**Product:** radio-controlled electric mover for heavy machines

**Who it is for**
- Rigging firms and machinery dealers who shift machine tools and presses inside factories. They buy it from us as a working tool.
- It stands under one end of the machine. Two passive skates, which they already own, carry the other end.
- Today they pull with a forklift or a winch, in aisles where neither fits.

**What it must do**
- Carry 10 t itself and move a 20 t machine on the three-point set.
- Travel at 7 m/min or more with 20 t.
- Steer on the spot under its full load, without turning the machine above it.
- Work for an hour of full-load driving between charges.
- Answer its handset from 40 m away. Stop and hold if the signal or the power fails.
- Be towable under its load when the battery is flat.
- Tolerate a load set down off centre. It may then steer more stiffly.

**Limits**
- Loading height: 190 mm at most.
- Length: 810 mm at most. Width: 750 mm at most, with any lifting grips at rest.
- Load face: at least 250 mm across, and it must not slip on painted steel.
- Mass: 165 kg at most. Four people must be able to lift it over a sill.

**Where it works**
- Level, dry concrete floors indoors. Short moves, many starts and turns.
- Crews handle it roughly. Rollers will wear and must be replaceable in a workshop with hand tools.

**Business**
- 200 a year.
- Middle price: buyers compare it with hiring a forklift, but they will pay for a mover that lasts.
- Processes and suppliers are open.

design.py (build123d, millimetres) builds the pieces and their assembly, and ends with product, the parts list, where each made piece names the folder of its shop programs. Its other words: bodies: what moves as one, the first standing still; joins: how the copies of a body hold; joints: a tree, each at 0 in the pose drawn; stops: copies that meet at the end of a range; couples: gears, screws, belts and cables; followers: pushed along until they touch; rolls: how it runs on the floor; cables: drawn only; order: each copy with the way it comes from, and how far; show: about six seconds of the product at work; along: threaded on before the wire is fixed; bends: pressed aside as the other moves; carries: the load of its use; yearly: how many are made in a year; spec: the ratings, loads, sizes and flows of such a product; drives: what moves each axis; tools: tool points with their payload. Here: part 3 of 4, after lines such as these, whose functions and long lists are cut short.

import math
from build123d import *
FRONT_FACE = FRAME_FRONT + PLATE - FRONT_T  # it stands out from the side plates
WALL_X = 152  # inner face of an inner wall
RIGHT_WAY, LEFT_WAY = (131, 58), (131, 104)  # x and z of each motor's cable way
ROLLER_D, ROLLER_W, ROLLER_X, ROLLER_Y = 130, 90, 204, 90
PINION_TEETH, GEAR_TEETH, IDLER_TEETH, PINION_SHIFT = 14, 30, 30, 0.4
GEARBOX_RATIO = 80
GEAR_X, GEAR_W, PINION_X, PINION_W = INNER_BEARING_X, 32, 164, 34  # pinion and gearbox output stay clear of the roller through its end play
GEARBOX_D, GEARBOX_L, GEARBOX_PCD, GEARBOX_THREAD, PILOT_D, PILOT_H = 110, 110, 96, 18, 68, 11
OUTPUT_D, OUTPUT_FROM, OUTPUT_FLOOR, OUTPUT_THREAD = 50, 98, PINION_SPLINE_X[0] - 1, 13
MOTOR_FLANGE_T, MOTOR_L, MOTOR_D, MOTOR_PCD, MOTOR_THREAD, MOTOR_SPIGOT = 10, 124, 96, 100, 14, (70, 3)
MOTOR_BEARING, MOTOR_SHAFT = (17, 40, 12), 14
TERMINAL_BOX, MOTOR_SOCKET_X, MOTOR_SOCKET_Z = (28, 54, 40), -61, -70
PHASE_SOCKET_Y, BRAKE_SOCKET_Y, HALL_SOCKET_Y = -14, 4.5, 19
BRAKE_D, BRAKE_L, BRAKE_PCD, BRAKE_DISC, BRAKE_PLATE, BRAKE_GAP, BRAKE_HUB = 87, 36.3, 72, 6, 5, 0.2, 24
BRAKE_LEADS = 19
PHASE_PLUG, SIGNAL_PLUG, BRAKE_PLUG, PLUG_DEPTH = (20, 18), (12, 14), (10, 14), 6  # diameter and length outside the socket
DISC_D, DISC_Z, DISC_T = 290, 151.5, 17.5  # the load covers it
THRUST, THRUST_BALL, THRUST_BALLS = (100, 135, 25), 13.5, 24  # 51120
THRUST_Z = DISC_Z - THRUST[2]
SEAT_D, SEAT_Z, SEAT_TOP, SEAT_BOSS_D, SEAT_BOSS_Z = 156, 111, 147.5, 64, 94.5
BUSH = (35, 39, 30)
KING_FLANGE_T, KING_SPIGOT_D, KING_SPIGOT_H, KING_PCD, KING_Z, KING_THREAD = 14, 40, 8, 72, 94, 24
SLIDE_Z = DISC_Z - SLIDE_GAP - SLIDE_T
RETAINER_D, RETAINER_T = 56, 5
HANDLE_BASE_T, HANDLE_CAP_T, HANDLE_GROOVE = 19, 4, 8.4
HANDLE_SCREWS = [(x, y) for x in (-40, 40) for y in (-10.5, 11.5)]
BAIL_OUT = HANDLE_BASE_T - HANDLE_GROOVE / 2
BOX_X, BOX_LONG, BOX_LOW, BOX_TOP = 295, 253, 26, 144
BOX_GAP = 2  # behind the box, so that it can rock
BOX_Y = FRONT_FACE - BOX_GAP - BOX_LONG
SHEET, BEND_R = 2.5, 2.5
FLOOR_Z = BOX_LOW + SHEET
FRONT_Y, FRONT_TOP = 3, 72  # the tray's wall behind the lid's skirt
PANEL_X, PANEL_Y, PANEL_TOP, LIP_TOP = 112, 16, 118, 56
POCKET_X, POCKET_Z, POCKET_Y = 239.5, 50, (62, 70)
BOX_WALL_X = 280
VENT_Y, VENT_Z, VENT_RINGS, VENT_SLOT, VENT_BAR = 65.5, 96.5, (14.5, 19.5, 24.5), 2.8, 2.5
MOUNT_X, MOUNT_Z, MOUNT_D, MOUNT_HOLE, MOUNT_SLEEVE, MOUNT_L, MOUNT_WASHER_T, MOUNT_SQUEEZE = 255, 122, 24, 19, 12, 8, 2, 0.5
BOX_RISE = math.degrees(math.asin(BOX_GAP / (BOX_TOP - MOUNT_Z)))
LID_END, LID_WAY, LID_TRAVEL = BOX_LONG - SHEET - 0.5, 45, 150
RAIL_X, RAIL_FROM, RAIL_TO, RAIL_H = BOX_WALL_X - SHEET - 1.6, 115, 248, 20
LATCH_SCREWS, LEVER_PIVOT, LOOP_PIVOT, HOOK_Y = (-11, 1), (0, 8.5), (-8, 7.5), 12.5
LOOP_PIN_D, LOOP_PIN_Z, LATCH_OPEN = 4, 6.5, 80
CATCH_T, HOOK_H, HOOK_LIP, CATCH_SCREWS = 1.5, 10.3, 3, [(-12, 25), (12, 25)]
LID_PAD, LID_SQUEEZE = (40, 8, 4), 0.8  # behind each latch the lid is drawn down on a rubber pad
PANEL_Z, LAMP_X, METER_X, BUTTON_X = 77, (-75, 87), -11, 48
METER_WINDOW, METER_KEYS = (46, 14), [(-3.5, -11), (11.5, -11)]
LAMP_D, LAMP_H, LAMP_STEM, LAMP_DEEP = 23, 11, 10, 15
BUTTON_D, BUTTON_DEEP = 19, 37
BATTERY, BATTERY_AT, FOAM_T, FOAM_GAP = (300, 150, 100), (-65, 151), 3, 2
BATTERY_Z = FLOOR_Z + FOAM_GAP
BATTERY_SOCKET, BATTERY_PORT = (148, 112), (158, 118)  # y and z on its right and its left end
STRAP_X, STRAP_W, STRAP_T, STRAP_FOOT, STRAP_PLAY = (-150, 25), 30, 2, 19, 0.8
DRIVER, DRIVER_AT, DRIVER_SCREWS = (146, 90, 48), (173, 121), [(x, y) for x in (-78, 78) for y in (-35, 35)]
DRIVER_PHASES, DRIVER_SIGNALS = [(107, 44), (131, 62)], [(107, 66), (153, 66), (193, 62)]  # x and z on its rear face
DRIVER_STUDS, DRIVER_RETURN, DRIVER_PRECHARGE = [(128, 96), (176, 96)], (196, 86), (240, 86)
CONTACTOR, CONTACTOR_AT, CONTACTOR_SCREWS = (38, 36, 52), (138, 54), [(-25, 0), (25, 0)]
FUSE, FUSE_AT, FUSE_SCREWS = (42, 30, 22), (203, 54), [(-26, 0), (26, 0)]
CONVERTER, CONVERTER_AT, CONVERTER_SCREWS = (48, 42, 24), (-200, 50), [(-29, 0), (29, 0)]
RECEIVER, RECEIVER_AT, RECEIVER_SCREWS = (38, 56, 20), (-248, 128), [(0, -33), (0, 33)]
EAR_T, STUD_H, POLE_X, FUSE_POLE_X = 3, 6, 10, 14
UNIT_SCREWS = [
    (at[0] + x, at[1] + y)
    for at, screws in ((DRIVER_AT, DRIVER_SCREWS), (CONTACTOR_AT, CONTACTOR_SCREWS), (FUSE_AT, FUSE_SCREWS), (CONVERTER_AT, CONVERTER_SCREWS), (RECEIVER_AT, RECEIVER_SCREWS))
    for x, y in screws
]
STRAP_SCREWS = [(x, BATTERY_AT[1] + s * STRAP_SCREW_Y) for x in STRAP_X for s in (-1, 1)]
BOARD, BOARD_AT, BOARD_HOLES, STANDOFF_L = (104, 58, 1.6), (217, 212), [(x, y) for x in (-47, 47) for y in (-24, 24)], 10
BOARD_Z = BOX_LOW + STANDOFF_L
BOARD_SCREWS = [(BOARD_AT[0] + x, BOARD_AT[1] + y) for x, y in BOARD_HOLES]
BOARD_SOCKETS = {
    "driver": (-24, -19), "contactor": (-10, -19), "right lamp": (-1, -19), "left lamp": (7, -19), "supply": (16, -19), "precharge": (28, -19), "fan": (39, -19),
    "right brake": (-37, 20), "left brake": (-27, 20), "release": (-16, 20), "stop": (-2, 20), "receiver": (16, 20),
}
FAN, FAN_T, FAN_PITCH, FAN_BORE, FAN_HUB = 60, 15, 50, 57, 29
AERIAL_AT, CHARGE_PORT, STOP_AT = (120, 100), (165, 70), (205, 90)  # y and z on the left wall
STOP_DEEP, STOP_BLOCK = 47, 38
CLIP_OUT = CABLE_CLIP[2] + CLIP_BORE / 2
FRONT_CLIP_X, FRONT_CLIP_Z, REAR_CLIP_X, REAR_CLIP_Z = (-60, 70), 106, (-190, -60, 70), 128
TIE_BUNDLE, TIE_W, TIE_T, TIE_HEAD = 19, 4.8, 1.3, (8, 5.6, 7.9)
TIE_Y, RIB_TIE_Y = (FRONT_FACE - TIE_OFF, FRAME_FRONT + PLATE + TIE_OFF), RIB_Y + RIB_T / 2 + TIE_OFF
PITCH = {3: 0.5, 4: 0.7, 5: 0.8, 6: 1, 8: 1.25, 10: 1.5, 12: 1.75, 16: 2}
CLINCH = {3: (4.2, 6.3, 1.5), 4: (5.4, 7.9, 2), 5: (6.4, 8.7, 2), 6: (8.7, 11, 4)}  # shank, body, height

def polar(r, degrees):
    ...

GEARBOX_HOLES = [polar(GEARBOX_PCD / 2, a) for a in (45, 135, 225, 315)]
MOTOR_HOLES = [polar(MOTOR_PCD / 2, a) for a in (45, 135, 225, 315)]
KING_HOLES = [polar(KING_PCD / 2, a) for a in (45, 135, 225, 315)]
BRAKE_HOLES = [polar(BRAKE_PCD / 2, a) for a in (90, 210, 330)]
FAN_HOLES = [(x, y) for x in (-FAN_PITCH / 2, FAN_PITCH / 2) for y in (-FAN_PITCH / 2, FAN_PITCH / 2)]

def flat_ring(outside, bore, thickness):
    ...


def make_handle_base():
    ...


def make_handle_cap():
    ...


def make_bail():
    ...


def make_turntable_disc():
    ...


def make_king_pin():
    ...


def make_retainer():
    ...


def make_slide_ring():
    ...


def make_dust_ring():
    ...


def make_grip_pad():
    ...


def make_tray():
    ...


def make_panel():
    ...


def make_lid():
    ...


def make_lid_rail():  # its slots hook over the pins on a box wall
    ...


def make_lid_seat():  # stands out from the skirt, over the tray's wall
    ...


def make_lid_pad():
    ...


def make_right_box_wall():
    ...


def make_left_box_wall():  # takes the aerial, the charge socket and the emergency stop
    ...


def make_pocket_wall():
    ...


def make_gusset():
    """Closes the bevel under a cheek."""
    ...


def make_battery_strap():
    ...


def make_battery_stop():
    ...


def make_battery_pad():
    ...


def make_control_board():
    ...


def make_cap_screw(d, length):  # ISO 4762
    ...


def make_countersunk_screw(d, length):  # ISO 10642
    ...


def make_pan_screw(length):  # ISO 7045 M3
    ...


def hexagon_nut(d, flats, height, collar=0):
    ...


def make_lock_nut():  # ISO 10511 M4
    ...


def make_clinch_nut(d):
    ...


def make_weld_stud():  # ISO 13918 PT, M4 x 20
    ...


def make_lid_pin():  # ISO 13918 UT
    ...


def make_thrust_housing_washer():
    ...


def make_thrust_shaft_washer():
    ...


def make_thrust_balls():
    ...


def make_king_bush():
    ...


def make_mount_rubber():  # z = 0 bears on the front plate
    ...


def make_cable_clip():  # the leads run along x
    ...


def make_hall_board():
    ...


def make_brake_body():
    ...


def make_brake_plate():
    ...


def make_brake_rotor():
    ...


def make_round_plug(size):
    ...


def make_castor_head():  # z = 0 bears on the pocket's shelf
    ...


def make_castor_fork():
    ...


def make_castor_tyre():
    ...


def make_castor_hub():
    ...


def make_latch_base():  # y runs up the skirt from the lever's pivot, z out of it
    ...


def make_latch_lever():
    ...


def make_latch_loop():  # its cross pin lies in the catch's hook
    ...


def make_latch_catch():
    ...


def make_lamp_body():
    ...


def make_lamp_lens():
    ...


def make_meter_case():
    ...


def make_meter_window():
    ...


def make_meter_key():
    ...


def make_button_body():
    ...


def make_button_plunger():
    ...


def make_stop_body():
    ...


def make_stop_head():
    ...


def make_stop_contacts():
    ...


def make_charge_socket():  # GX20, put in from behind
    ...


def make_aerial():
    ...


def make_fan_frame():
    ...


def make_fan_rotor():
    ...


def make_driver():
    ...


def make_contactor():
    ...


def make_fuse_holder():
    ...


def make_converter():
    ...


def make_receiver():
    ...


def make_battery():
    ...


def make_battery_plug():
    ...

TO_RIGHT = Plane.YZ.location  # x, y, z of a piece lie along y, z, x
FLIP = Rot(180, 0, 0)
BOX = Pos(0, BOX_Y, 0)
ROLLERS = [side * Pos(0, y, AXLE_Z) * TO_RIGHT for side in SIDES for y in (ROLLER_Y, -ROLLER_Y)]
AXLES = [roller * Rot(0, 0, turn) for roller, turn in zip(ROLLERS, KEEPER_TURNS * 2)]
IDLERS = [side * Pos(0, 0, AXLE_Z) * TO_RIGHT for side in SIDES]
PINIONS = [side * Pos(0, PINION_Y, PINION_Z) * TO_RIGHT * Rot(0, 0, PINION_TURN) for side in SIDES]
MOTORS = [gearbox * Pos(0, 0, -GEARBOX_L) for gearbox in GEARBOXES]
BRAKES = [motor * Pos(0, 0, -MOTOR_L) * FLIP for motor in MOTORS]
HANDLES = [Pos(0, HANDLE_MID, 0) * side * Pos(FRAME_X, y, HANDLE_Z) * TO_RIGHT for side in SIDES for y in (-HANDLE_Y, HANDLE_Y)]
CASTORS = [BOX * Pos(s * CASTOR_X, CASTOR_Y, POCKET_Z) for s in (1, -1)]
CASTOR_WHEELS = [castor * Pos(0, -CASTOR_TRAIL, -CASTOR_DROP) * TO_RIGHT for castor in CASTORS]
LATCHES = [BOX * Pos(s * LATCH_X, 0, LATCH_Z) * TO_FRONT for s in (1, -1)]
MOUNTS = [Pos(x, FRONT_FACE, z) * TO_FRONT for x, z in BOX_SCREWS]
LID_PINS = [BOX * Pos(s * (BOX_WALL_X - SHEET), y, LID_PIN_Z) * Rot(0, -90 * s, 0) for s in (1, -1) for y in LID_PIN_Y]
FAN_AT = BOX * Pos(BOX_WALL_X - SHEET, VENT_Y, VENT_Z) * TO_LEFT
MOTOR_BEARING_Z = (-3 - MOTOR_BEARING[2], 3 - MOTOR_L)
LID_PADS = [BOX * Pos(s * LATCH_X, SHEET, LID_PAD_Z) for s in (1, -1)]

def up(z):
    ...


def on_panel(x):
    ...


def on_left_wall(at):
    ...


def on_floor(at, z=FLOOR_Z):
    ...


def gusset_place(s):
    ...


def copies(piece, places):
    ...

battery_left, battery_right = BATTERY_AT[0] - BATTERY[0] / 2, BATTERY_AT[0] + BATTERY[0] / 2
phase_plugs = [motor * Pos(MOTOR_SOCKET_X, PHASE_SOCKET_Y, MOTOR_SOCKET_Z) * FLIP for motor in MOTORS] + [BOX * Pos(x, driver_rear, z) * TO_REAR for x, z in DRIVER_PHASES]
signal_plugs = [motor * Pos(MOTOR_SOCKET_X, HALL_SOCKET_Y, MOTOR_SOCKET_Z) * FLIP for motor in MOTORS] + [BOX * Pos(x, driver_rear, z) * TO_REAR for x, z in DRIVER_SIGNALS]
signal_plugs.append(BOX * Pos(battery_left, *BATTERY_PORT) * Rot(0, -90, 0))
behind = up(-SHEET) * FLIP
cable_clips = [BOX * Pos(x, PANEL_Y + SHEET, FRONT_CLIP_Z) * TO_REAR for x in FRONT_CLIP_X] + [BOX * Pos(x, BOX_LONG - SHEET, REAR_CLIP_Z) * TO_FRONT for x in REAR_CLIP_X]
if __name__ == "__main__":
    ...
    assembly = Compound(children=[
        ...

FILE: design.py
        *copies(make_hall_board(), [motor * up(MOTOR_BEARING_Z[1] + MOTOR_BEARING[2]) for motor in MOTORS]),  # Hall sensor board
        *copies(make_cap_screw(5, 20), [motor * Pos(x, y, -MOTOR_FLANGE_T) * FLIP for motor in MOTORS for x, y in MOTOR_HOLES]),  # Motor screw
        *copies(make_brake_body(), BRAKES),  # Brake body
        *copies(make_brake_plate(), BRAKES),  # Brake plate
        *copies(make_brake_rotor(), [brake * Rot(0, 0, 180) for brake in BRAKES]),  # Brake rotor
        *copies(make_cap_screw(4, 45), [brake * Pos(x, y, BRAKE_L) for brake in BRAKES for x, y in BRAKE_HOLES]),  # Brake screw
        *copies(make_round_plug(PHASE_PLUG), phase_plugs),  # Phase plug
        *copies(make_round_plug(SIGNAL_PLUG), signal_plugs),  # Signal plug
        *copies(make_round_plug(BRAKE_PLUG), [motor * Pos(MOTOR_SOCKET_X, BRAKE_SOCKET_Y, MOTOR_SOCKET_Z) * FLIP for motor in MOTORS]),  # Brake plug

        up(DISC_Z) * make_turntable_disc(),  # Turntable disc-1
        up(DISC_Z + DISC_T) * make_grip_pad(),  # Grip pad-1
        up(DISC_Z) * make_king_pin(),  # King pin-1
        *copies(make_countersunk_screw(8, 30), [Pos(x, y, DISC_Z + DISC_T) for x, y in KING_HOLES]),  # Disc screw
        up(THRUST_Z) * make_thrust_housing_washer(),  # Thrust bearing housing washer-1
        up(THRUST_Z + THRUST[2] / 2) * make_thrust_balls(),  # Thrust bearing balls-1
        up(DISC_Z) * FLIP * make_thrust_shaft_washer(),  # Thrust bearing shaft washer-1
        up(THRUST_Z - BUSH[2]) * make_king_bush(),  # King bush-1
        up(KING_Z - RETAINER_T) * make_retainer(),  # Retainer-1
        up(KING_Z - RETAINER_T) * FLIP * make_cap_screw(12, 25),  # Retainer screw-1
        up(SEAT_TOP) * make_dust_ring(),  # Dust ring-1
        up(SLIDE_Z) * make_slide_ring(),  # Slide ring-1

        *copies(make_handle_base(), HANDLES),  # Handle base
        *copies(make_handle_cap(), [handle * up(HANDLE_BASE_T) for handle in HANDLES]),  # Handle cap
        *copies(make_bail(), [handle * up(BAIL_OUT) for handle in HANDLES]),  # Bail
        *copies(make_cap_screw(6, 35), [handle * Pos(x, y, HANDLE_BASE_T + HANDLE_CAP_T) for handle in HANDLES for x, y in HANDLE_SCREWS]),  # Handle screw

        BOX * make_tray(),  # Tray-1
        BOX * make_panel(),  # Panel-1
        BOX * make_lid(),  # Lid-1
        BOX * Pos(BOX_WALL_X - SHEET, 0, 0) * TO_RIGHT * make_right_box_wall(),  # Right box wall-1
        BOX * Pos(-BOX_WALL_X, 0, 0) * TO_RIGHT * make_left_box_wall(),  # Left box wall-1
        *copies(make_pocket_wall(), [BOX * Pos(x, 0, 0) * TO_RIGHT for x in (POCKET_X - SHEET, -POCKET_X)]),  # Pocket wall
        *copies(make_gusset(), [gusset_place(s) for s in (1, -1)]),  # Gusset
        *copies(make_battery_stop(), [on_floor((x, BATTERY_AT[1])) * TO_RIGHT for x in (battery_right + STRAP_PLAY, battery_left - STRAP_PLAY - SHEET)]),  # Battery stop
        *copies(make_mount_rubber(), MOUNTS),  # Mount rubber
        *copies(flat_ring(MOUNT_SLEEVE, 8.4, MOUNT_L), MOUNTS),  # Mount sleeve
        *copies(flat_ring(MOUNT_D, 8.4, MOUNT_WASHER_T), [mount * up(MOUNT_L) for mount in MOUNTS]),  # Box washer
        *copies(make_cap_screw(8, 20), [mount * up(MOUNT_L + MOUNT_WASHER_T) for mount in MOUNTS]),  # Box screw
        *copies(make_lid_rail(), [BOX * Pos(x, 0, 0) * TO_RIGHT for x in (RAIL_X - SHEET, -RAIL_X)]),  # Lid rail
        *copies(make_lid_pin(), LID_PINS),  # Lid pin
        *copies(make_lid_seat(), [pad * up(LID_PAD[2]) for pad in LID_PADS]),  # Lid seat
        *copies(make_lid_pad(), LID_PADS),  # Lid pad
        *copies(make_latch_base(), LATCHES),  # Latch base
        *copies(make_latch_lever(), LATCHES),  # Latch lever
        *copies(make_latch_loop(), LATCHES),  # Latch loop
        *copies(make_latch_catch(), LATCHES),  # Latch catch
        *copies(make_pan_screw(6), [latch * Pos(0, y, -FRONT_Y - SHEET) * FLIP for latch in LATCHES for y in LATCH_SCREWS]),  # Latch screw
        *copies(make_pan_screw(6), [latch * Pos(x, y, CATCH_T) for latch in LATCHES for x, y in CATCH_SCREWS]),  # Catch screw
        *copies(make_clinch_nut(3), [latch * Pos(x, y, 0) * behind for latch in LATCHES for x, y in CATCH_SCREWS]),  # Catch nut
        *copies(make_castor_head(), CASTORS),  # Castor head
        *copies(make_castor_fork(), CASTORS),  # Castor fork
        *copies(make_castor_hub(), CASTOR_WHEELS),  # Castor hub
        *copies(make_castor_tyre(), CASTOR_WHEELS),  # Castor tyre
        *copies(make_clinch_nut(6), [castor * up(SHEET) for castor in CASTORS]),  # Castor nut

        *copies(make_lamp_body(), [on_panel(x) for x in LAMP_X]),  # Lamp body
        *copies(make_lamp_lens(), [on_panel(x) for x in LAMP_X]),  # Lamp lens
        *copies(hexagon_nut(LAMP_STEM, 14, 3), [on_panel(x) * behind for x in LAMP_X]),  # Lamp nut
        on_panel(METER_X) * make_meter_case(),  # Meter case-1
        on_panel(METER_X) * make_meter_window(),  # Meter window-1
        *copies(make_meter_key(), [on_panel(METER_X) * Pos(x, y) for x, y in METER_KEYS]),  # Meter key
        on_panel(BUTTON_X) * make_button_body(),  # Power button body-1
        on_panel(BUTTON_X) * make_button_plunger(),  # Power button plunger-1
        on_panel(BUTTON_X) * behind * hexagon_nut(BUTTON_D, 22, 3),  # Power button nut-1
        on_left_wall(STOP_AT) * make_stop_body(),  # Emergency stop body-1
        on_left_wall(STOP_AT) * make_stop_head(),  # Emergency stop head-1
        on_left_wall(STOP_AT) * behind * hexagon_nut(22, 27, 6),  # Emergency stop nut-1
        on_left_wall(STOP_AT) * make_stop_contacts(),  # Emergency stop contacts-1
        on_left_wall(CHARGE_PORT) * make_charge_socket(),  # Charge socket-1
        on_left_wall(CHARGE_PORT) * hexagon_nut(20, 23, 2),  # Charge socket nut-1
        on_left_wall(AERIAL_AT) * make_aerial(),  # Aerial-1
        on_left_wall(AERIAL_AT) * behind * hexagon_nut(12, 16, 3),  # Aerial nut-1
        FAN_AT * make_fan_frame(),  # Fan frame-1
        FAN_AT * make_fan_rotor(),  # Fan rotor-1
        *copies(make_weld_stud(), [FAN_AT * Pos(x, y) for x, y in FAN_HOLES]),  # Fan stud
        *copies(make_lock_nut(), [FAN_AT * Pos(x, y, FAN_T) for x, y in FAN_HOLES]),  # Fan nut

        on_floor(DRIVER_AT) * make_driver(),  # Motor driver-1
        on_floor(CONTACTOR_AT) * make_contactor(),  # Contactor-1
        on_floor(FUSE_AT) * make_fuse_holder(),  # Fuse holder-1
        on_floor(CONVERTER_AT) * make_converter(),  # Converter-1
        on_floor(RECEIVER_AT) * make_receiver(),  # Receiver-1
        *copies(make_clinch_nut(4), [on_floor(at, BOX_LOW) * FLIP for at in UNIT_SCREWS]),  # Unit nut
        *copies(make_cap_screw(4, 8), [on_floor(at, FLOOR_Z + EAR_T) for at in UNIT_SCREWS]),  # Unit screw
        on_floor(BOARD_AT, BOARD_Z) * make_control_board(),  # Control board-1
        *copies(flat_ring(CLINCH[3][0], 3, STANDOFF_L), [on_floor(at, BOX_LOW) for at in BOARD_SCREWS]),  # Board standoff
        *copies(make_pan_screw(6), [on_floor(at, BOARD_Z + BOARD[2]) for at in BOARD_SCREWS]),  # Board screw
        on_floor(BATTERY_AT, BATTERY_Z) * make_battery(),  # Battery-1
        BOX * Pos(battery_right + 14, *BATTERY_SOCKET) * Rot(0, 90, 0) * make_battery_plug(),  # Battery plug-1
        *copies(make_battery_pad(), [on_floor((x, BATTERY_AT[1]), z) for z in (FLOOR_Z, BATTERY_Z + BATTERY[2] + FOAM_GAP - FOAM_T) for x in STRAP_X]),  # Battery pad
        *copies(make_battery_strap(), [on_floor((x, BATTERY_AT[1])) for x in STRAP_X]),  # Battery strap
        *copies(make_clinch_nut(5), [on_floor(at, BOX_LOW) * FLIP for at in STRAP_SCREWS]),  # Strap nut
        *copies(make_cap_screw(5, 8), [on_floor(at, FLOOR_Z + STRAP_T) for at in STRAP_SCREWS]),  # Strap screw
        *copies(make_cable_clip(), cable_clips),  # Cable clip
    ])


# ---------------------------------------------------------------- pieces

RED, SILVER, BLACK = "#c8161a paint", "aluminium", "blackened steel"

S355, ALU, CASE_STEEL = "structural steel S355", "aluminium 5052-H32", "case-hardening steel 16MnCr5"


def made(name, material, finish, **more):
    return {name: {"folder": name.lower().replace(" ", "_"), "material": material, "finish": finish, **more}}


def bought(name, material, finish, grams, *threads):
    return {"bought": name, "material": material, "finish": finish, "grams": grams, **({"threads": list(threads)} if threads else {})}


def circlip(name, grams):
    return {**bought(name, "spring steel", "blackened spring steel", grams), "flexible": True}


def standard(name, finish="zinc steel"):
    return {"bought": name, "finish": finish}


def thread(male, d, pitch, start, end, at=(0, 0)):
    return {"male": male, "d": d, "pitch": pitch, "from": [*at, start], "to": [*at, end]}


MOTOR = "brushless motor 48 V 1000 W, 2.8 N m at 3400 rpm, peak 7.6 N m, Hall sensors, double shaft, spigot 70"
GEARBOX = "three-stage planetary gearbox 80:1, 110 across, 300 N m, peak 600 N m, splined hollow output on taper rollers, 30 kN radial"
BRAKE = "spring-applied brake 4 N m, 24 V, bore 14, 87 x 36.3"
THRUST_BEARING = "thrust ball bearing 51120, 100 x 135 x 25"
FLOATING, LOCATING = "needle roller bearing NKI 35/30 C3, 35 x 50 x 30", "sealed spherical roller bearing 22207-2RS C3, 35 x 72 x 28"
IDLING = "sealed double-row cylindrical roller bearing SL04 5006-PP C3, 30 x 55 x 34"
CASTOR = "swivel castor 40 x 18 polyurethane, stem M6 x 9, 30 kg"
LATCH = "toggle latch 48 x 27, strip bail, rear fixing, stainless, 400 N"
MOUNT = "anti-vibration grommet mount 24 x 8 for M8, 19 mm hole, 2.5 mm panel, with steel sleeve"
LAMP = "LED work lamp 23 mm, 24 V 3 W, M10 stem"
METER_NAME = "battery meter 8 to 100 V with display, snap-in 66 x 33"
BUTTON = "panel push button 19 mm, latching, raised bezel, 48 V 5 A"
STOP = "emergency stop switch for a 22 mm hole, latching mushroom head, two NC contacts, 10 A"
SOCKET = "round charge socket M20 x 1, 4 poles, 10 A"
AERIAL = "puck aerial 2.4 GHz, M12 stem, SMA lead"
FAN_NAME = "axial fan 60 x 60 x 15, 24 V 1.6 W, 28 m3/h"
BEARING_STEEL = ("bearing steel 100Cr6", "ground steel")

pieces = {
    **made("Side plate", S355, RED),
    **made("Shoe", S355, RED),
    **made("Right inner wall", S355, RED),
    **made("Left inner wall", S355, RED),
    **made("Rib", S355, RED),
    **made("Front plate", S355, RED),
    **made("Rear plate", S355, RED),
    **made("Top plate", S355, RED),
    **made("Rear deck", S355, RED),
    **made("Skid", S355, RED),
    **made("Turntable seat", S355, RED),
    **made("Right bay cover", ALU, SILVER),
    **made("Left bay cover", ALU, SILVER),
    **made("Belly plate", "steel DC01", "black paint"),
    **made("Gear guard", S355, "black paint"),
    **made("Gear cover", "steel DC01", "black paint"),
    **made("Roller hub", "steel C45", BLACK),
    **made("Tread", "rubber", "#4a3a58 plastic"),
    **made("Roller gear", CASE_STEEL, "steel"),
    **made("Idler gear", CASE_STEEL, "steel"),
    **made("Pinion", CASE_STEEL, "steel"),
    **made("Idler stud", "alloy steel 42CrMo4", BLACK),
    **made("Idler washer", S355, BLACK),
    **made("Axle", "alloy steel 42CrMo4", BLACK),
    **made("Inner spacer", S355, BLACK),
    **made("Middle spacer", S355, BLACK),
    **made("Keeper", S355, BLACK),
    **made("Handle base", "aluminium 6061-T6", "black anodised"),
    **made("Handle cap", ALU, "black anodised"),
    **made("Bail", "stainless steel 304", "polished stainless steel"),
    **made("Turntable disc", S355, BLACK),
    **made("King pin", "steel C45", BLACK),
    **made("Retainer", S355, BLACK),
    **made("Slide ring", "phosphor bronze", "bronze"),
    **made("Grip pad", "rubber NBR", "black rubber"),
    **made("Dust ring", "felt", "dark grey felt"),
    **made("Tray", ALU, SILVER),
    **made("Panel", ALU, SILVER),
    **made("Lid", ALU, SILVER),
    **made("Lid rail", ALU, SILVER),
    **made("Lid seat", ALU, SILVER),
    **made("Lid pad", "rubber NBR", "black rubber"),
    **made("Right box wall", ALU, SILVER),
    **made("Left box wall", ALU, SILVER),
    **made("Pocket wall", ALU, SILVER),
    **made("Gusset", ALU, SILVER),
    **made("Battery stop", ALU, SILVER),
    **made("Battery strap", ALU, SILVER),
    **made("Battery pad", "foam", "black foam"),
    **made("Control board", "FR4", "green"),

    "Gearbox case": bought(
        GEARBOX, "steel", "dark grey paint", 5600,
        *[thread(False, 10, PITCH[10], 0, -GEARBOX_THREAD, at) for at in GEARBOX_HOLES],
        *[thread(False, 5, PITCH[5], -GEARBOX_L, MOTOR_THREAD - GEARBOX_L, at) for at in MOTOR_HOLES],
    ),
    "Gearbox input": bought(GEARBOX, "steel", "steel", 150),
    "Gearbox output": bought(GEARBOX, "steel", "ground steel", 680, thread(False, 6, PITCH[6], OUTPUT_FLOOR - WALL_X, OUTPUT_FLOOR - WALL_X - OUTPUT_THREAD)),
    "Motor case": bought(MOTOR, "aluminium with a steel rear shield", "black paint", 1400, *[thread(False, 4, PITCH[4], -MOTOR_L, 11 - MOTOR_L, (x, -y)) for x, y in BRAKE_HOLES]),
    "Motor stator": bought(MOTOR, "electrical steel and copper", "copper", 2150),
    "Motor rotor": bought(MOTOR, "steel with magnets", "steel", 1100),
    "Motor bearing inner ring": bought(MOTOR, *BEARING_STEEL, 20),
    "Motor bearing outer ring": bought(MOTOR, *BEARING_STEEL, 45),
    "Hall sensor board": bought(MOTOR, "FR4", "green plastic", 8),
    "Brake body": bought(BRAKE, "mild steel S235", "zinc steel", 613),
    "Brake plate": bought(BRAKE, "mild steel S235", "nitrided grey steel", 207),
    "Brake rotor": bought(BRAKE, "steel hub, aluminium disc with linings", "black linings", 80),
    "Floating bearing inner ring": bought(FLOATING, *BEARING_STEEL, 68),
    "Floating bearing outer ring": bought(FLOATING, *BEARING_STEEL, 122),
    "Locating bearing inner ring": bought(LOCATING, *BEARING_STEEL, 160),
    "Locating bearing outer ring": bought(LOCATING, *BEARING_STEEL, 360),
    "Idler bearing inner ring": bought(IDLING, *BEARING_STEEL, 112),
    "Idler bearing outer ring": bought(IDLING, *BEARING_STEEL, 238),
    "Thrust bearing housing washer": bought(THRUST_BEARING, *BEARING_STEEL, 359),
    "Thrust bearing balls": bought(THRUST_BEARING, *BEARING_STEEL, 243),
    "Thrust bearing shaft washer": bought(THRUST_BEARING, *BEARING_STEEL, 369),
    "King bush": bought("wrapped composite bush 35 x 39 x 30", "mild steel strip with sintered bronze and PTFE lining", "tin-plated steel", 52),
    "Idler shim": bought("shim ring DIN 988 30 x 42 x 1", "spring steel", "bright steel", 5.3),
    "Grease nipple": bought("grease nipple DIN 71412 A M6 x 1, straight", "zinc steel", "zinc steel", 3, thread(True, 6, PITCH[6], 0, -5.5)),
    "Support ring": bought("support ring DIN 988 S 35 x 45 x 2.5, hardened", "spring steel", "bright steel", 12),
    "Axle circlip": circlip("shaft circlip DIN 471 35 x 1.5, groove 33 x 1.6", 4),
    "Bore circlip": circlip("bore circlip DIN 472 72 x 2.5, groove 75 x 2.65", 20),
    "Idler snap ring": circlip("shaft snap ring WRE 55 for SL04 5006, 53 x 59 x 1.5, groove 53", 6),
    "Front grommet": bought("rubber grommet for a 28 mm hole, 28 x 21, 16 mm panel", "rubber", "black rubber", 7),
    "Rib grommet": bought("rubber grommet for a 28 mm hole, 28 x 21, 20 mm panel", "rubber", "black rubber", 8),
    "Cable tie": bought("nylon harness tie, 4.8 wide, for bundles to 22 mm", "pa66", "black plastic", 1),
    "Cable clip": bought("self-adhesive cable clip 19 x 19, for a 12 mm bundle, nylon", "pa66", "black plastic", 1),

    "Castor head": bought(CASTOR, "zinc steel", "zinc steel", 16, thread(True, 6, PITCH[6], 0, 9)),
    "Castor fork": bought(CASTOR, "zinc steel", "chrome", 26),
    "Castor hub": bought(CASTOR, "PA6", "black plastic", 8),
    "Castor tyre": bought(CASTOR, "polyurethane", "#e0b03c plastic", 16),
    "Latch base": bought(LATCH, "stainless steel 304", "stainless steel", 10, *[thread(False, 3, PITCH[3], -FRONT_Y, 0, (0, y)) for y in LATCH_SCREWS]),
    "Latch lever": bought(LATCH, "stainless steel 304", "stainless steel", 12),
    "Latch loop": bought(LATCH, "stainless steel 304", "stainless steel", 12),
    "Latch catch": bought("hooked catch plate for toggle latch 48, 33 wide, slotted, stainless, 500 N", "stainless steel 304", "stainless steel", 8),
    "Lid pin": bought("weld pin 6 x 8, ISO 13918 UT, aluminium AlMg3", ALU, SILVER, 1),
    "Mount rubber": bought(MOUNT, "rubber NR", "black rubber", 3),
    "Mount sleeve": bought(MOUNT, "mild steel S235", "zinc steel", 3.6),
    "Box washer": bought("large or penny washer ISO7093 M8, 24 x 2, zinc steel", "zinc steel", "zinc steel", 6),

    "Lamp body": bought(LAMP, "aluminium", "black anodised", 14, thread(True, LAMP_STEM, 1, 0, -LAMP_DEEP)),
    "Lamp lens": bought(LAMP, "PC", "#f2e85a plastic", 1),
    "Lamp nut": bought("fixing nut M10 x 1, 14 across flats", "brass, nickel plated", "nickel", 2.3, thread(False, LAMP_STEM, 1, 0, 3)),
    "Meter case": bought(METER_NAME, "ABS", "black plastic", 24),
    "Meter window": bought(METER_NAME, "PC", "#46464a plastic", 1),
    "Meter key": bought(METER_NAME, "PC", "light grey plastic", 0.1),
    "Power button body": bought(BUTTON, "stainless steel 304", "stainless steel", 22, thread(True, BUTTON_D, 1, 0, -16)),
    "Power button plunger": bought(BUTTON, "stainless steel 304", "stainless steel", 3.6),
    "Power button nut": bought(BUTTON, "nickel brass", "nickel", 4, thread(False, BUTTON_D, 1, 0, 3)),
    "Emergency stop body": bought(STOP, "PA6", "yellow plastic", 14, thread(True, 22, 1.5, -13, -0.5)),
    "Emergency stop head": bought(STOP, "PA6", "red plastic", 9),
    "Emergency stop nut": bought(STOP, "PA6", "grey plastic", 4, thread(False, 22, 1.5, 0, 6)),
    "Emergency stop contacts": bought(STOP, "PA6", "grey plastic", 28),
    "Charge socket": bought(SOCKET, "zinc alloy, nickel plated", "nickel", 20, thread(True, 20, 1, -SHEET, 10.5)),
    "Charge socket nut": bought(SOCKET, "brass, nickel plated", "nickel", 2.4, thread(False, 20, 1, 0, 2)),
    "Aerial": bought(AERIAL, "ABS", "black plastic", 18, thread(True, 12, 1, 0, -14)),
    "Aerial nut": bought(AERIAL, "brass, nickel plated", "nickel", 3, thread(False, 12, 1, 0, 3)),
    "Fan frame": bought(FAN_NAME, "pbt, glass-filled", "black plastic", 26),
    "Fan rotor": bought(FAN_NAME, "pbt, glass-filled", "black plastic", 17),
    "Battery": bought("lithium-ion battery pack 48 V 30 Ah, 60 A, with BMS protection board, thermistor and fused charge port", "lithium cells in a case", "#2a4f9a plastic", 9500),
    "Battery plug": bought("keyed battery plug, 2 poles, 120 A", "PC", "grey plastic", 60),
    "Motor driver": bought("dual-channel brushless motor driver 48 V, 2 x 80 A, with torque-off input and precharge terminal", "aluminium", "black anodised", 900),
    "Contactor": bought("DC contactor 48 V 100 A, coil 24 V 4 W", "PA6", "black plastic", 260),
    "Fuse holder": bought("fuse holder 58 V with 80 A main fuse and 5 A control fuse", "PA6", "#b02020 plastic", 70),
    "Converter": bought("DC-DC converter 48 V to 24 V, 4 A", "aluminium", SILVER, 110),
    "Receiver": bought("radio receiver 2.4 GHz, 5 V, serial output and two stop relays, sold with its handset", "ABS", "dark grey plastic", 40),
    "Phase plug": bought("keyed round plug, 3 poles, 75 A", "PA6", "orange plastic", 24),
    "Signal plug": bought("keyed round plug, 5 poles, 8 A", "PA6", "black plastic", 6),
    "Brake plug": bought("keyed round plug, 2 poles, 4 A", "PA6", "red plastic", 4),

    "Handle screw": standard("ISO4762 M6x35", BLACK),
    "Keeper screw": standard("ISO4762 M6x12", BLACK),
    "Shoe screw": standard("ISO4762 M6x40"),
    "Gearbox screw": standard("ISO10642 M10x25", BLACK),
    "Pinion screw": standard("ISO4762 M6x80", BLACK),
    "Idler screw": standard("ISO4762 M16x35", BLACK),
    "Motor screw": standard("ISO4762 M5x20", BLACK),
    "Brake screw": standard("ISO4762 M4x45"),
    "Retainer screw": standard("ISO4762 M12x25"),
    "Box screw": standard("ISO4762 M8x20"),
    "Unit screw": standard("ISO4762 M4x8"),
    "Strap screw": standard("ISO4762 M5x8"),
    "Disc screw": standard("ISO10642 M8x30", BLACK),
    "Cover screw": standard("ISO10642 M4x12"),
    "Guard screw": standard("ISO10642 M4x12"),
    "Belly screw": standard("ISO7380 M5x10"),
    "Case screw": standard("ISO7380 M5x10"),
    "Latch screw": standard("ISO7045 M3x6", "stainless steel"),
    "Catch screw": standard("ISO7045 M3x6", "stainless steel"),
    "Board screw": standard("ISO7045 M3x6", "stainless steel"),
    "Fan nut": standard("ISO10511 M4"),
    "Catch nut": standard("CLINCH M3"),
    "Unit nut": standard("CLINCH M4"),
    "Strap nut": standard("CLINCH M5"),
    "Castor nut": standard("CLINCH M6"),
    "Nipple nut": standard("CLINCH M6"),
    "Board standoff": standard("STANDOFF M3x10"),
    "Fan stud": bought("weld stud M4 x 20, ISO 13918 PT, aluminium AlMg3", ALU, SILVER, 0.7, thread(True, 4, PITCH[4], 2, 20)),
}

# ---------------------------------------------------------------- bodies, joins, joints and order

X, Y, Z = Vector(1, 0, 0), Vector(0, 1, 0), Vector(0, 0, 1)


def nth(k, *names):
    return [f"{name}-{k}" for name in names]


def many(name, last, first=1):
    return [f"{name}-{k}" for k in range(first, last + 1)]


def each(names, other, how):
    return [[name, other, how] for name in names]


def put(names, way=Z, travel=0):
    return {"put": [names] if isinstance(names, str) else names, **({"from": list(way), "travel": travel} if travel else {})}


def copies_in(steps):
    return [name for step in steps for name in step.get("put", []) + copies_in(step.get("steps", [])) if not name.startswith("@")]


def hinge(name, on, moves, at, axis, **more):
    return {"name": name, "type": "hinge", "on": on, "moves": moves, "at": list(at), "axis": list(axis), **more}


bodies, joints, couples, followers, drives, wheels = {"frame": ["Side plate-1"]}, [], [], [], [], []

# The frame is MIG welded in a fixture, the top plate from below and all round the seat, and the ribs' notches are filled up to the seat.
# The shoes are tacked to the side plates while screwed to the frame. All is then stress relieved and powder coated, after machining:
# the inner walls through the open bays, then the side plates, screwed on, from the same zero.
# Every screw of the machine, and each castor's stem, goes in with thread locker.
WALLS, ENDS = nth(1, "Right inner wall", "Left inner wall"), nth(1, "Front plate", "Rear plate")
joins = [[plate, wall, "weld"] for wall in WALLS for plate in (*many("Rib", 2), *ENDS, "Top plate-1", "Rear deck-1")]
joins += each(many("Shoe", 2), "Side plate-1", "weld") + each(many("Shoe", 4, 3), "Side plate-2", "weld")
joins += each(many("Rib", 2), "Turntable seat-1", "weld") + each(many("Rib", 2) + nth(1, "Front plate", "Turntable seat", "Rear deck"), "Top plate-1", "weld")
joins += [[f"Skid-{n}", wall, "weld"] for n, wall in enumerate(WALLS * 2, 1)]
joins += each(many("Skid", 2), ENDS[0], "weld") + each(many("Skid", 4, 3), ENDS[1], "weld")
joins += [["Rear deck-1", "Rear plate-1", "weld"], ["Dust ring-1", "Turntable seat-1", "glue"], ["Slide ring-1", "Top plate-1", "glue"]]
joins.append(["King bush-1", "Turntable seat-1", "press"])  # it is sold oversize for an H7 seat and drawn as fitted
order = [
    put(WALLS[0]), put(many("Rib", 2), -X, 20), put(WALLS[1], -X, 20), put("Turntable seat-1", Z, 60), put(ENDS[0], -Y, 20), put(ENDS[1], Y, 20),
    put("Rear deck-1", Z, 30), put("Top plate-1", Z, 20), put(many("Skid", 4), -Z, 20),
    put(many("Front grommet", 2) + ["Rib grommet-1"], -Y, 30), put("Rib grommet-2", Y, 30),
    *[{"put": [f"Axle-{n}"], "path": [list(X * s * 175), list(-Z * 130)]} for n, s in enumerate((-1, -1, 1, 1), 1)],
]

# 2.8 N m at 3400 rpm, through 171:1 at 85 per cent, gives 408 N m at the rollers of a side and 8 m/min; unloaded it runs at 10 m/min.
# 20 t rolls at 4 to 6 kN of the 12.5 kN that both sides pull. Turning on the spot under 10 t scrubs the treads: it takes 1100 N m a side
# times the floor's friction, 660 N m on concrete, and the peak is 1100 N m. That is 535 N m at the gearbox, and a brake puts 360 N m on it.
for k, (side, s) in enumerate((("right", 1), ("left", -1)), 1):
    out, near, far, pair = X * s, 2 * k - 1, 2 * k, (2 * k - 1, 2 * k)
    drive, follower, idler, pinion, rotor, gear_motor, case, plate = (
        f"{side} {part}" for part in ("drive", "second roller", "idler", "pinion", "rotor", "gear motor", "gear case", "side plate")
    )
    motor = nth(k, "Motor case", "Motor stator", "Motor rotor", "Hall sensor board") + [f"Motor bearing {ring} ring-{n}" for n in pair for ring in ("inner", "outer")]
    plugs = nth(k, "Phase plug", "Signal plug", "Brake plug")
    bodies[idler] = nth(k, "Idler gear", "Idler bearing outer ring") + many("Idler snap ring", far, near)
    bodies[pinion] = nth(k, "Pinion", "Pinion screw", "Gearbox output")
    bodies[rotor] = nth(k, "Motor rotor", "Gearbox input", "Brake rotor") + many("Motor bearing inner ring", far, near)
    joints += [hinge(name, "frame", name, place[k - 1].position + out * GEAR_X, -X) for name, place in ((idler, IDLERS), (pinion, PINIONS))]
    joints.append(hinge(rotor, "frame", rotor, MOTORS[k - 1].position, -X))
    joins += [[*nth(k, "Idler bearing outer ring", "Idler gear"), "press"], [*nth(k, "Gear guard", "Gear cover"), "weld"], [*nth(k, "Nipple nut", "Gear cover"), "press"]]
    joins += each(plugs, f"Motor case-{k}", "press")  # the round plugs lock by a ring
    order += [
        {"put": [f"Idler stud-{k}"], "path": [list(-out * 55), list(-Z * 130)]},
        {"group": gear_motor, "steps": [
            put(nth(k, "Gearbox case", "Gearbox input", "Gearbox output")), put(motor, -out, 30), put(many("Motor screw", 4 * k, 4 * k - 3), -out, 140),
            put(nth(k, "Brake body", "Brake plate", "Brake rotor"), -out, 30), put(many("Brake screw", 3 * k, 3 * k - 2), -out, 50),
        ]},
        {"put": [f"@{gear_motor}"], "path": [list(-out * 14), list(-Y * s * 5), list(-Z * 140)]},
        put(many("Gearbox screw", 4 * k, 4 * k - 3), out, 170), put(plugs, -out, 15),
        put(f"Pinion-{k}", out, 200), put(f"Pinion screw-{k}", out, 220),
        {"group": idler, "steps": [
            put(f"Idler gear-{k}"), put(nth(k, "Idler bearing inner ring", "Idler bearing outer ring"), out, 40),
            put(f"Idler snap ring-{near}", -out, 10), put(f"Idler snap ring-{far}", out, 10),
        ]},
        put(f"Idler shim-{k}", out, 160), put(f"@{idler}", out, 160), put(f"Idler washer-{k}", out, 130), put(f"Idler screw-{k}", out, 150),
        {"group": case, "steps": [put(f"Gear cover-{k}"), put(f"Nipple nut-{k}", -Z, 10), put(f"Gear guard-{k}", -out, 45), put(f"Grease nipple-{k}", Z, 15)]},
        put(f"@{case}", out, 175), put(many("Guard screw", 3 * k, 3 * k - 2), -Z, 15), put(many("Case screw", 3 * k, 3 * k - 2), out, 170),
    ]
    for n, name in ((near, drive), (far, follower)):
        bodies[name] = nth(n, "Roller hub", "Tread", "Roller gear", "Bore circlip", "Floating bearing outer ring", "Locating bearing outer ring")
        joints.append(hinge(name, "frame", name, ROLLERS[n - 1].position + out * (ROLLER_X + ROLLER_W / 2), -X))
        wheels.append([name, f"Tread-{n}"])
        joins += [[f"Tread-{n}", f"Roller hub-{n}", "overmould"], *each(nth(n, "Roller gear", "Locating bearing outer ring"), f"Roller hub-{n}", "press")]
        joins.append([*nth(n, "Floating bearing outer ring", "Roller gear"), "press"])
        order += [
            {"group": name, "steps": [
                put(f"Roller hub-{n}"), put(f"Tread-{n}", out, 100), put(f"Roller gear-{n}", -out, 65),
                put(nth(n, "Floating bearing inner ring", "Floating bearing outer ring"), -out, 35), put(f"Middle spacer-{n}", out, 105),
                put(nth(n, "Locating bearing inner ring", "Locating bearing outer ring"), out, 45), put(f"Bore circlip-{n}", out, 12),
            ]},
            put(f"Inner spacer-{n}", out, 160), put(f"@{name}", out, 160), put(f"Support ring-{n}", out, 35), put(f"Axle circlip-{n}", out, 35),
        ]
    order += [
        {"group": plate, "steps": [put(f"Side plate-{k}"), put(many("Shoe", far, near), -out, 20)]},
        put(f"@{plate}", out, 65), put(many("Shoe screw", 4 * k, 4 * k - 3), -Z, 60),
        *[{"put": [f"Keeper-{n}"], "path": [list((AXLES[n - 1] * Pos(8, 0, 0)).position - AXLES[n - 1].position), list(out * 20)]} for n in pair],
        put(many("Keeper screw", 4 * k, 4 * k - 3), out, 20),
    ]
    couples += [
        {"follows": idler, "drive": drive, "ratio": -GEAR_TEETH / IDLER_TEETH, "between": [f"Idler gear-{k}", f"Roller gear-{near}"]},
        {"follows": follower, "drive": idler, "ratio": -IDLER_TEETH / GEAR_TEETH, "between": [f"Roller gear-{far}", f"Idler gear-{k}"]},
        {"follows": pinion, "drive": drive, "ratio": -GEAR_TEETH / PINION_TEETH, "between": [f"Pinion-{k}", f"Roller gear-{near}"]},
        {"follows": rotor, "drive": pinion, "ratio": GEARBOX_RATIO, "between": nth(k, "Gearbox input", "Gearbox output"), "unit": True},
    ]
    drives.append({"joint": drive, "by": nth(k, "Motor stator", "Motor rotor"), "rated": 408, "peak": 1100, "speed": 150, "brake": True})

bodies["turntable"] = nth(1, "Turntable disc", "Grip pad", "King pin", "Thrust bearing balls", "Thrust bearing shaft washer", "Retainer", "Retainer screw") + many("Disc screw", 4)
joints.append(hinge("turntable", "frame", "turntable", Z * THRUST_Z, Z))
joins += [["Grip pad-1", "Turntable disc-1", "glue"], ["Turntable disc-1", "Thrust bearing shaft washer-1", "rests"], ["Thrust bearing housing washer-1", "Turntable seat-1", "rests"]]
order += [
    put("King bush-1", Z, 60), put(nth(1, "Thrust bearing housing washer", "Thrust bearing balls", "Thrust bearing shaft washer"), Z, 35), put(nth(1, "Dust ring", "Slide ring"), Z, 10),
    {"group": "turntable", "steps": [put("King pin-1"), put("Turntable disc-1", Z, 20), put(many("Disc screw", 4), Z, 35), put("Grip pad-1", Z, 10)]},
    put("@turntable", Z, 70), put("Retainer-1", -Z, 80), put("Retainer screw-1", -Z, 100),
    {"put": many("Cable tie", 4), "in_place": "tied"},
    put("Belly plate-1", -Z, 15), put(many("Belly screw", 8), -Z, 15),
    put(nth(1, "Right bay cover", "Left bay cover"), Z, 40), put(many("Cover screw", 8), Z, 20),
]

for k, handle in enumerate(HANDLES, 1):
    out = X if k < 3 else -X
    bodies[f"bail {k}"] = [f"Bail-{k}"]
    joints.append(hinge(f"bail {k}", "frame", f"bail {k}", (handle * up(BAIL_OUT)).position, out.cross(Z), slack=True))
    order += [put(name, out, 30) for name in nth(k, "Handle base", "Bail", "Handle cap")] + [put(many("Handle screw", 4 * k, 4 * k - 3), out, 40)]

# The box and the lid's rails and seats are TIG welded, then deburred and brushed; studs and pins are welded by capacitor discharge.
joins += each(nth(1, "Panel", "Right box wall", "Left box wall") + many("Pocket wall", 2) + many("Gusset", 2) + many("Battery stop", 2), "Tray-1", "weld")
joins += each(many("Fan stud", 4) + many("Lid pin", 2), "Right box wall-1", "weld") + each(many("Lid pin", 4, 3), "Left box wall-1", "weld") + each(many("Lid rail", 2) + many("Lid seat", 2), "Lid-1", "weld")
joins += each(many("Cable clip", 2), "Panel-1", "glue") + each(many("Cable clip", 5, 3), "Tray-1", "glue") + [[*nth(k, "Lid pad", "Lid seat"), "glue"] for k in (1, 2)]
FLOOR_NUTS = many("Unit nut", len(UNIT_SCREWS)) + many("Strap nut", 4) + many("Board standoff", 4)
joins += each(FLOOR_NUTS + many("Castor nut", 2), "Tray-1", "press") + each(many("Catch nut", 4), "Lid-1", "press")
joins += each(many("Battery pad", 2), "Tray-1", "glue") + [[f"Battery pad-{2 + k}", f"Battery strap-{k}", "glue"] for k in (1, 2)]
joins += each(many("Phase plug", 4, 3) + many("Signal plug", 5, 3), "Motor driver-1", "press") + each(["Signal plug-6", "Battery plug-1"], "Battery-1", "press")  # locking rings and contact springs
joins.append(["Meter case-1", "Panel-1", "snap"])

bodies["box"] = []
joints.append(hinge("box", "frame", "box", (0, FRONT_FACE - BOX_GAP - SHEET / 2, MOUNT_Z), -X, range=[0, BOX_RISE], holds_by="load"))

for k, side in enumerate(("right", "left"), 1):
    swivel, wheel, lever, loop = (f"{side} {part}" for part in ("castor swivel", "castor wheel", "latch", "latch loop"))
    bodies.update({swivel: [f"Castor fork-{k}"], wheel: nth(k, "Castor hub", "Castor tyre"), lever: [f"Latch lever-{k}"], loop: [f"Latch loop-{k}"]})
    joints += [
        hinge(swivel, "box", swivel, CASTORS[k - 1].position, Z),
        hinge(wheel, swivel, wheel, CASTOR_WHEELS[k - 1].position, -X),
        hinge(lever, "box", lever, (LATCHES[k - 1] * Pos(0, *LEVER_PIVOT)).position, -X, range=[0, LATCH_OPEN], holds_by=nth(k, "Latch loop", "Latch catch")),
        hinge(loop, lever, loop, (LATCHES[k - 1] * Pos(0, *LOOP_PIVOT)).position, X, range=[0, 150]),
    ]
    wheels.append([wheel, f"Castor tyre-{k}"])
    followers.append({"joint": loop, "between": [f"Latch loop-{k}", f"Latch catch-{k}", "Lid-1"], "pushed": True})

bodies["lid"] = ["Lid-1", *many("Lid rail", 2), *many("Lid seat", 2), *many("Lid pad", 2), *many("Latch catch", 2), *many("Catch screw", 4), *many("Catch nut", 4)]
bodies.update({"fan": ["Fan rotor-1"], "power button": ["Power button plunger-1"], "stop button": ["Emergency stop head-1"]})
LID_OUT = Vector(0, *polar(1, 180 - LID_WAY))
joints += [
    {
        "name": "lid", "type": "slide", "on": "box", "moves": "lid", "at": [0, BOX_Y + LID_END, BOX_TOP], "axis": list(LID_OUT), "range": [0, LID_TRAVEL], "comes_out": True,
        "holds_by": "hand", "after": {"right latch": LATCH_OPEN, "left latch": LATCH_OPEN, "right latch loop": 105, "left latch loop": 105},
    },
    hinge("fan", "box", "fan", FAN_AT.position, X),
    {"name": "power button", "type": "slide", "on": "box", "moves": "power button", "at": list(on_panel(BUTTON_X).position), "axis": list(Y), "range": [0, 2.5]},
    {"name": "stop button", "type": "slide", "on": "box", "moves": "stop button", "at": list(on_left_wall(STOP_AT).position), "axis": list(X), "range": [0, 5]},
]

LOOPS_OPEN = {loop: list(-Y * 11) for loop in many("Latch loop", 2)}
box_order = [
    {"group": "right wall", "steps": [put("Right box wall-1"), put(many("Fan stud", 4) + many("Lid pin", 2), -X, 25)]},
    {"group": "left wall", "steps": [put("Left box wall-1"), put(many("Lid pin", 4, 3), X, 25)]},
    {"group": "box", "steps": [
        put("Tray-1"), put(FLOOR_NUTS, -Z, 15), put(many("Castor nut", 2), Z, 10),
        put(many("Pocket wall", 2), -Y, 80), put("Gusset-1", -X - Y - Z, 15), put("Gusset-2", X - Y - Z, 15), put("Panel-1", Z, 80),
        put("@right wall", Z, 130), put("@left wall", Z, 130), put(many("Battery stop", 2), Z, 130),
        put(many("Mount rubber", 2), -Y, 15), put(many("Mount sleeve", 2), -Y, 15),
        *[put(nth(k, "Castor head", "Castor fork", "Castor hub", "Castor tyre"), -Z, 40) for k in (1, 2)],
        *[put(nth(k, "Latch base", "Latch lever", "Latch loop"), -Y, 20) for k in (1, 2)], put(many("Latch screw", 4), Y, 15),
    ]},
    put("@box", -Y, 30), put(many("Box washer", 2), -Y, 10), put(many("Box screw", 2), -Y, 25),
    put(many("Cable clip", 2), Y, 10), put(many("Cable clip", 5, 3), -Y, 10),
    *[put(nth(k, "Lamp body", "Lamp lens"), -Y, 30) for k in (1, 2)], put(many("Lamp nut", 2), Y, 30),
    put(nth(1, "Meter case", "Meter window") + many("Meter key", 2), -Y, 30),
    put(nth(1, "Power button body", "Power button plunger"), -Y, 45), put("Power button nut-1", Y, 40),
    put(nth(1, "Fan frame", "Fan rotor"), -X, 30), put(many("Fan nut", 4), -X, 15),
    put(nth(1, "Motor driver", "Contactor", "Fuse holder", "Converter", "Receiver"), Z, 120), put(many("Unit screw", len(UNIT_SCREWS)), Z, 20),
    put(nth(1, "Emergency stop body", "Emergency stop head"), -X, 20), put("Emergency stop nut-1", X, 20), put("Emergency stop contacts-1", X, 20),
    put("Charge socket-1", X, 20), put("Charge socket nut-1", -X, 20), put("Aerial-1", -X, 20), put("Aerial nut-1", X, 20),
    put(many("Phase plug", 4, 3) + many("Signal plug", 5, 3), Y, 15),
    {"put": ["Control board-1"], "path": [list(Z * 55), list(-Y * 10), list(Z * 70)]}, put(many("Board screw", 4), Z, 15),
    put(many("Battery pad", 2), Z, 120), put("Battery-1", Z, 120), put("Signal plug-6", -X, 15),
    *[step for k in (1, 2) for step in ({"group": f"strap {k}", "steps": [put(f"Battery strap-{k}"), put(f"Battery pad-{2 + k}", -Z, 110)]}, put(f"@strap {k}", Z, 120))],
    put(many("Strap screw", 4), Z, 20), put("Battery plug-1", X, 20),
    {"group": "lid", "steps": [put("Lid-1"), put(many("Lid rail", 2), -Z, 15), put(many("Catch nut", 4), Y, 10), put(many("Lid seat", 2), Y, 15), put(many("Lid pad", 2), Y, 15)]},
    {**put("@lid", LID_OUT, 200), "aside": LOOPS_OPEN}, {**put(many("Latch catch", 2), Z, 30), "aside": LOOPS_OPEN}, put(many("Catch screw", 4), -Y, 15),
]
order += box_order
ON_FRAME = [f"{name}-{k}" for name in ("Mount rubber", "Mount sleeve", "Box washer", "Box screw") for k in (1, 2)]
bodies["box"] = [name for name in copies_in(box_order) if name not in sum(bodies.values(), ON_FRAME)]

# ---------------------------------------------------------------- cables


def lead(d, finish, *corners):
    """A cable along straight runs, with a bend of over three diameters' radius at each corner."""
    points = [Vector(corner) for corner in corners]
    ways = [(b - a).normalized() for a, b in zip(points, points[1:])]
    through = [(points[0], ways[0])]
    for corner, a, b in zip(points[1:], ways, ways[1:]):
        run = 3.2 * d * math.tan(math.radians(a.get_angle(b) / 2))
        through += [(corner - a * run, a), (corner + b * run, b)] if run > 0.01 else [(corner, a)]
    through.append((points[-1], ways[-1]))
    return {"d": d, "finish": finish, "through": [["box" if point.Y < TIE_Y[0] - TIE_W else "frame", list(point), list(way)] for point, way in through]}


def in_box(*points):
    return [(x, y + BOX_Y, z) for x, y, z in points]


def top_of(at, size, x=0, y=0, above=0):
    return at[0] + x, at[1] + y, FLOOR_Z + size[2] + above


def socket(name):
    return BOARD_AT[0] + BOARD_SOCKETS[name][0], BOARD_AT[1] + BOARD_SOCKETS[name][1], BOARD_Z + BOARD[2]


def over(z, start, end, *between):
    """Up from one terminal to the height z, along, and down to another."""
    return in_box(start, *[(*p[:2], z) for p in (start, *between, end)], end)


def from_rear(terminal, y, z, end, *between):
    """Back from a part in the panel to y, up to the height z, along, and down to a terminal."""
    return in_box(terminal) + over(z, (terminal[0], y, terminal[2]), end, *between)


def along_panel(start, z, high, y, end):
    """Up from the converter, through the clips behind the panel at z, then over the power parts at the height high."""
    clips = [(-150, start[1], z), (-95, PANEL_Y + SHEET + CLIP_OUT, z), (90, PANEL_Y + SHEET + CLIP_OUT, z), (135, y, high)]
    return in_box(start, (*start[:2], z), *clips, (end[0], y, high), (*end[:2], high), end)


def along_rear(start, off, first_x, end):
    """Through the clips on the rear wall, where it lies off their middle by y and z."""
    return over(REAR_CLIP_Z + off[1], start, end, *[(x, BOX_LONG - SHEET - CLIP_OUT + off[0]) for x in (first_x, end[0] - 30)])


def lane(k, off):
    """x and z of a cable that lies off the middle of motor k's grommets."""
    way = (RIGHT_WAY, LEFT_WAY)[k]
    return way[0] + off[0], way[1] + off[1]


def to_motor(k, off, across, plug, socket_y):
    """From the grommets to motor k; the way to the right motor crosses over between the ribs."""
    (x, z), end = lane(k, off), (MOTORS[k] * Pos(MOTOR_SOCKET_X, socket_y, MOTOR_SOCKET_Z - plug[1])).position
    beyond = x - 2 * RIGHT_WAY[0]
    tied = [(beyond, y, z) for y in (RIB_TIE_Y, RIB_TIE_Y + 36)]  # straight through its tie before it bends
    bay = [(x, across, z), (beyond, across, z), *tied] if k == 0 else [(x, end.Y, z)]
    return [(x, y, z) for y in TIE_Y] + bay + [(end.X + math.copysign(10, end.X), end.Y, end.Z), end]


def motor_lead(d, finish, k, driver_socket, plug, socket_y, off, across, bends):
    """From the driver, with a bend at each of two distances behind its plug."""
    (x, z), start = lane(k, off), DRIVER_AT[1] + DRIVER[1] / 2 + plug[1]
    box = in_box((driver_socket[0], start, driver_socket[1]), (driver_socket[0], start + bends[0], driver_socket[1]), (x, start + bends[1], z))
    return lead(d, finish, *box, *to_motor(k, off, across, plug, socket_y))


def brake_lead(k, off):
    (x, z), start = lane(k, off), socket(("right brake", "left brake")[k])
    return lead(4, "red rubber", *in_box(start, (*start[:2], z), (x, start[1], z)), *to_motor(k, off, 14, BRAKE_PLUG, BRAKE_SOCKET_Y))


def brake_tail(k):
    """The brake's own lead, along the motor and down into its terminal box."""
    rim, (x, y), first, last = polar(BRAKE_D / 2, 144), polar(69, 144), -MOTOR_L - BRAKE_LEADS, MOTOR_SOCKET_Z + TERMINAL_BOX[2] / 2
    corners = [(*rim, first), (x, y, first), (x, y, last), (x, TERMINAL_BOX[1] / 2, last)]
    return lead(4, "red rubber", *[(MOTORS[k] * Pos(*corner)).position for corner in corners])


def fan_lead(finish, off):
    """One of the fan's two wires, which lie side by side."""
    x, (end_x, *end) = BOX_WALL_X - 6 + off, socket("fan")
    return lead(1.5, finish, *in_box((x, VENT_Y + FAN / 2, VENT_Z), (x, VENT_Y + FAN, VENT_Z), (end_x + off, end[0], VENT_Z), (end_x + off, *end)))


POWER_Z, LOW_LANE, HIGH_LANE, TOP_LANE = BATTERY_SOCKET[1], 122, 130, 136  # heights at which the cables cross the box
PLUG_END = BATTERY_AT[0] + BATTERY[0] / 2 + 44
fuse_in, fuse_out = (top_of(FUSE_AT, FUSE, s * FUSE_POLE_X, 0, STUD_H) for s in (1, -1))
contactor_in, contactor_out = (top_of(CONTACTOR_AT, CONTACTOR, s * POLE_X, 0, STUD_H) for s in (1, -1))
driver_plus, driver_minus = (top_of(at, DRIVER, above=STUD_H) for at in DRIVER_STUDS)
button_in, button_out = ((BUTTON_X + s * 4.75, PANEL_Y + BUTTON_DEEP, PANEL_Z) for s in (1, -1))
control_plug = (DRIVER_SIGNALS[2][0], DRIVER_AT[1] + DRIVER[1] / 2 + SIGNAL_PLUG[1], DRIVER_SIGNALS[2][1])
stop_terminal = (STOP_DEEP - 8 - BOX_WALL_X, STOP_AT[0], STOP_AT[1] + STOP_BLOCK / 2)
receiver_out = top_of(RECEIVER_AT, RECEIVER, y=20)
charge_poles, charge_plug = (14 - BOX_WALL_X, *CHARGE_PORT), (BATTERY_AT[0] - BATTERY[0] / 2 - SIGNAL_PLUG[1], *BATTERY_PORT)
charge_rise = (charge_poles[0] + charge_plug[0]) / 2  # the lead rises here, so that its bends give when the plug is drawn
release_poles = (charge_poles[0], CHARGE_PORT[0] + 4, CHARGE_PORT[1] + 5)
precharge_in, precharge_out = ((socket("precharge")[0] + s * 4, *socket("precharge")[1:]) for s in (-1, 1))
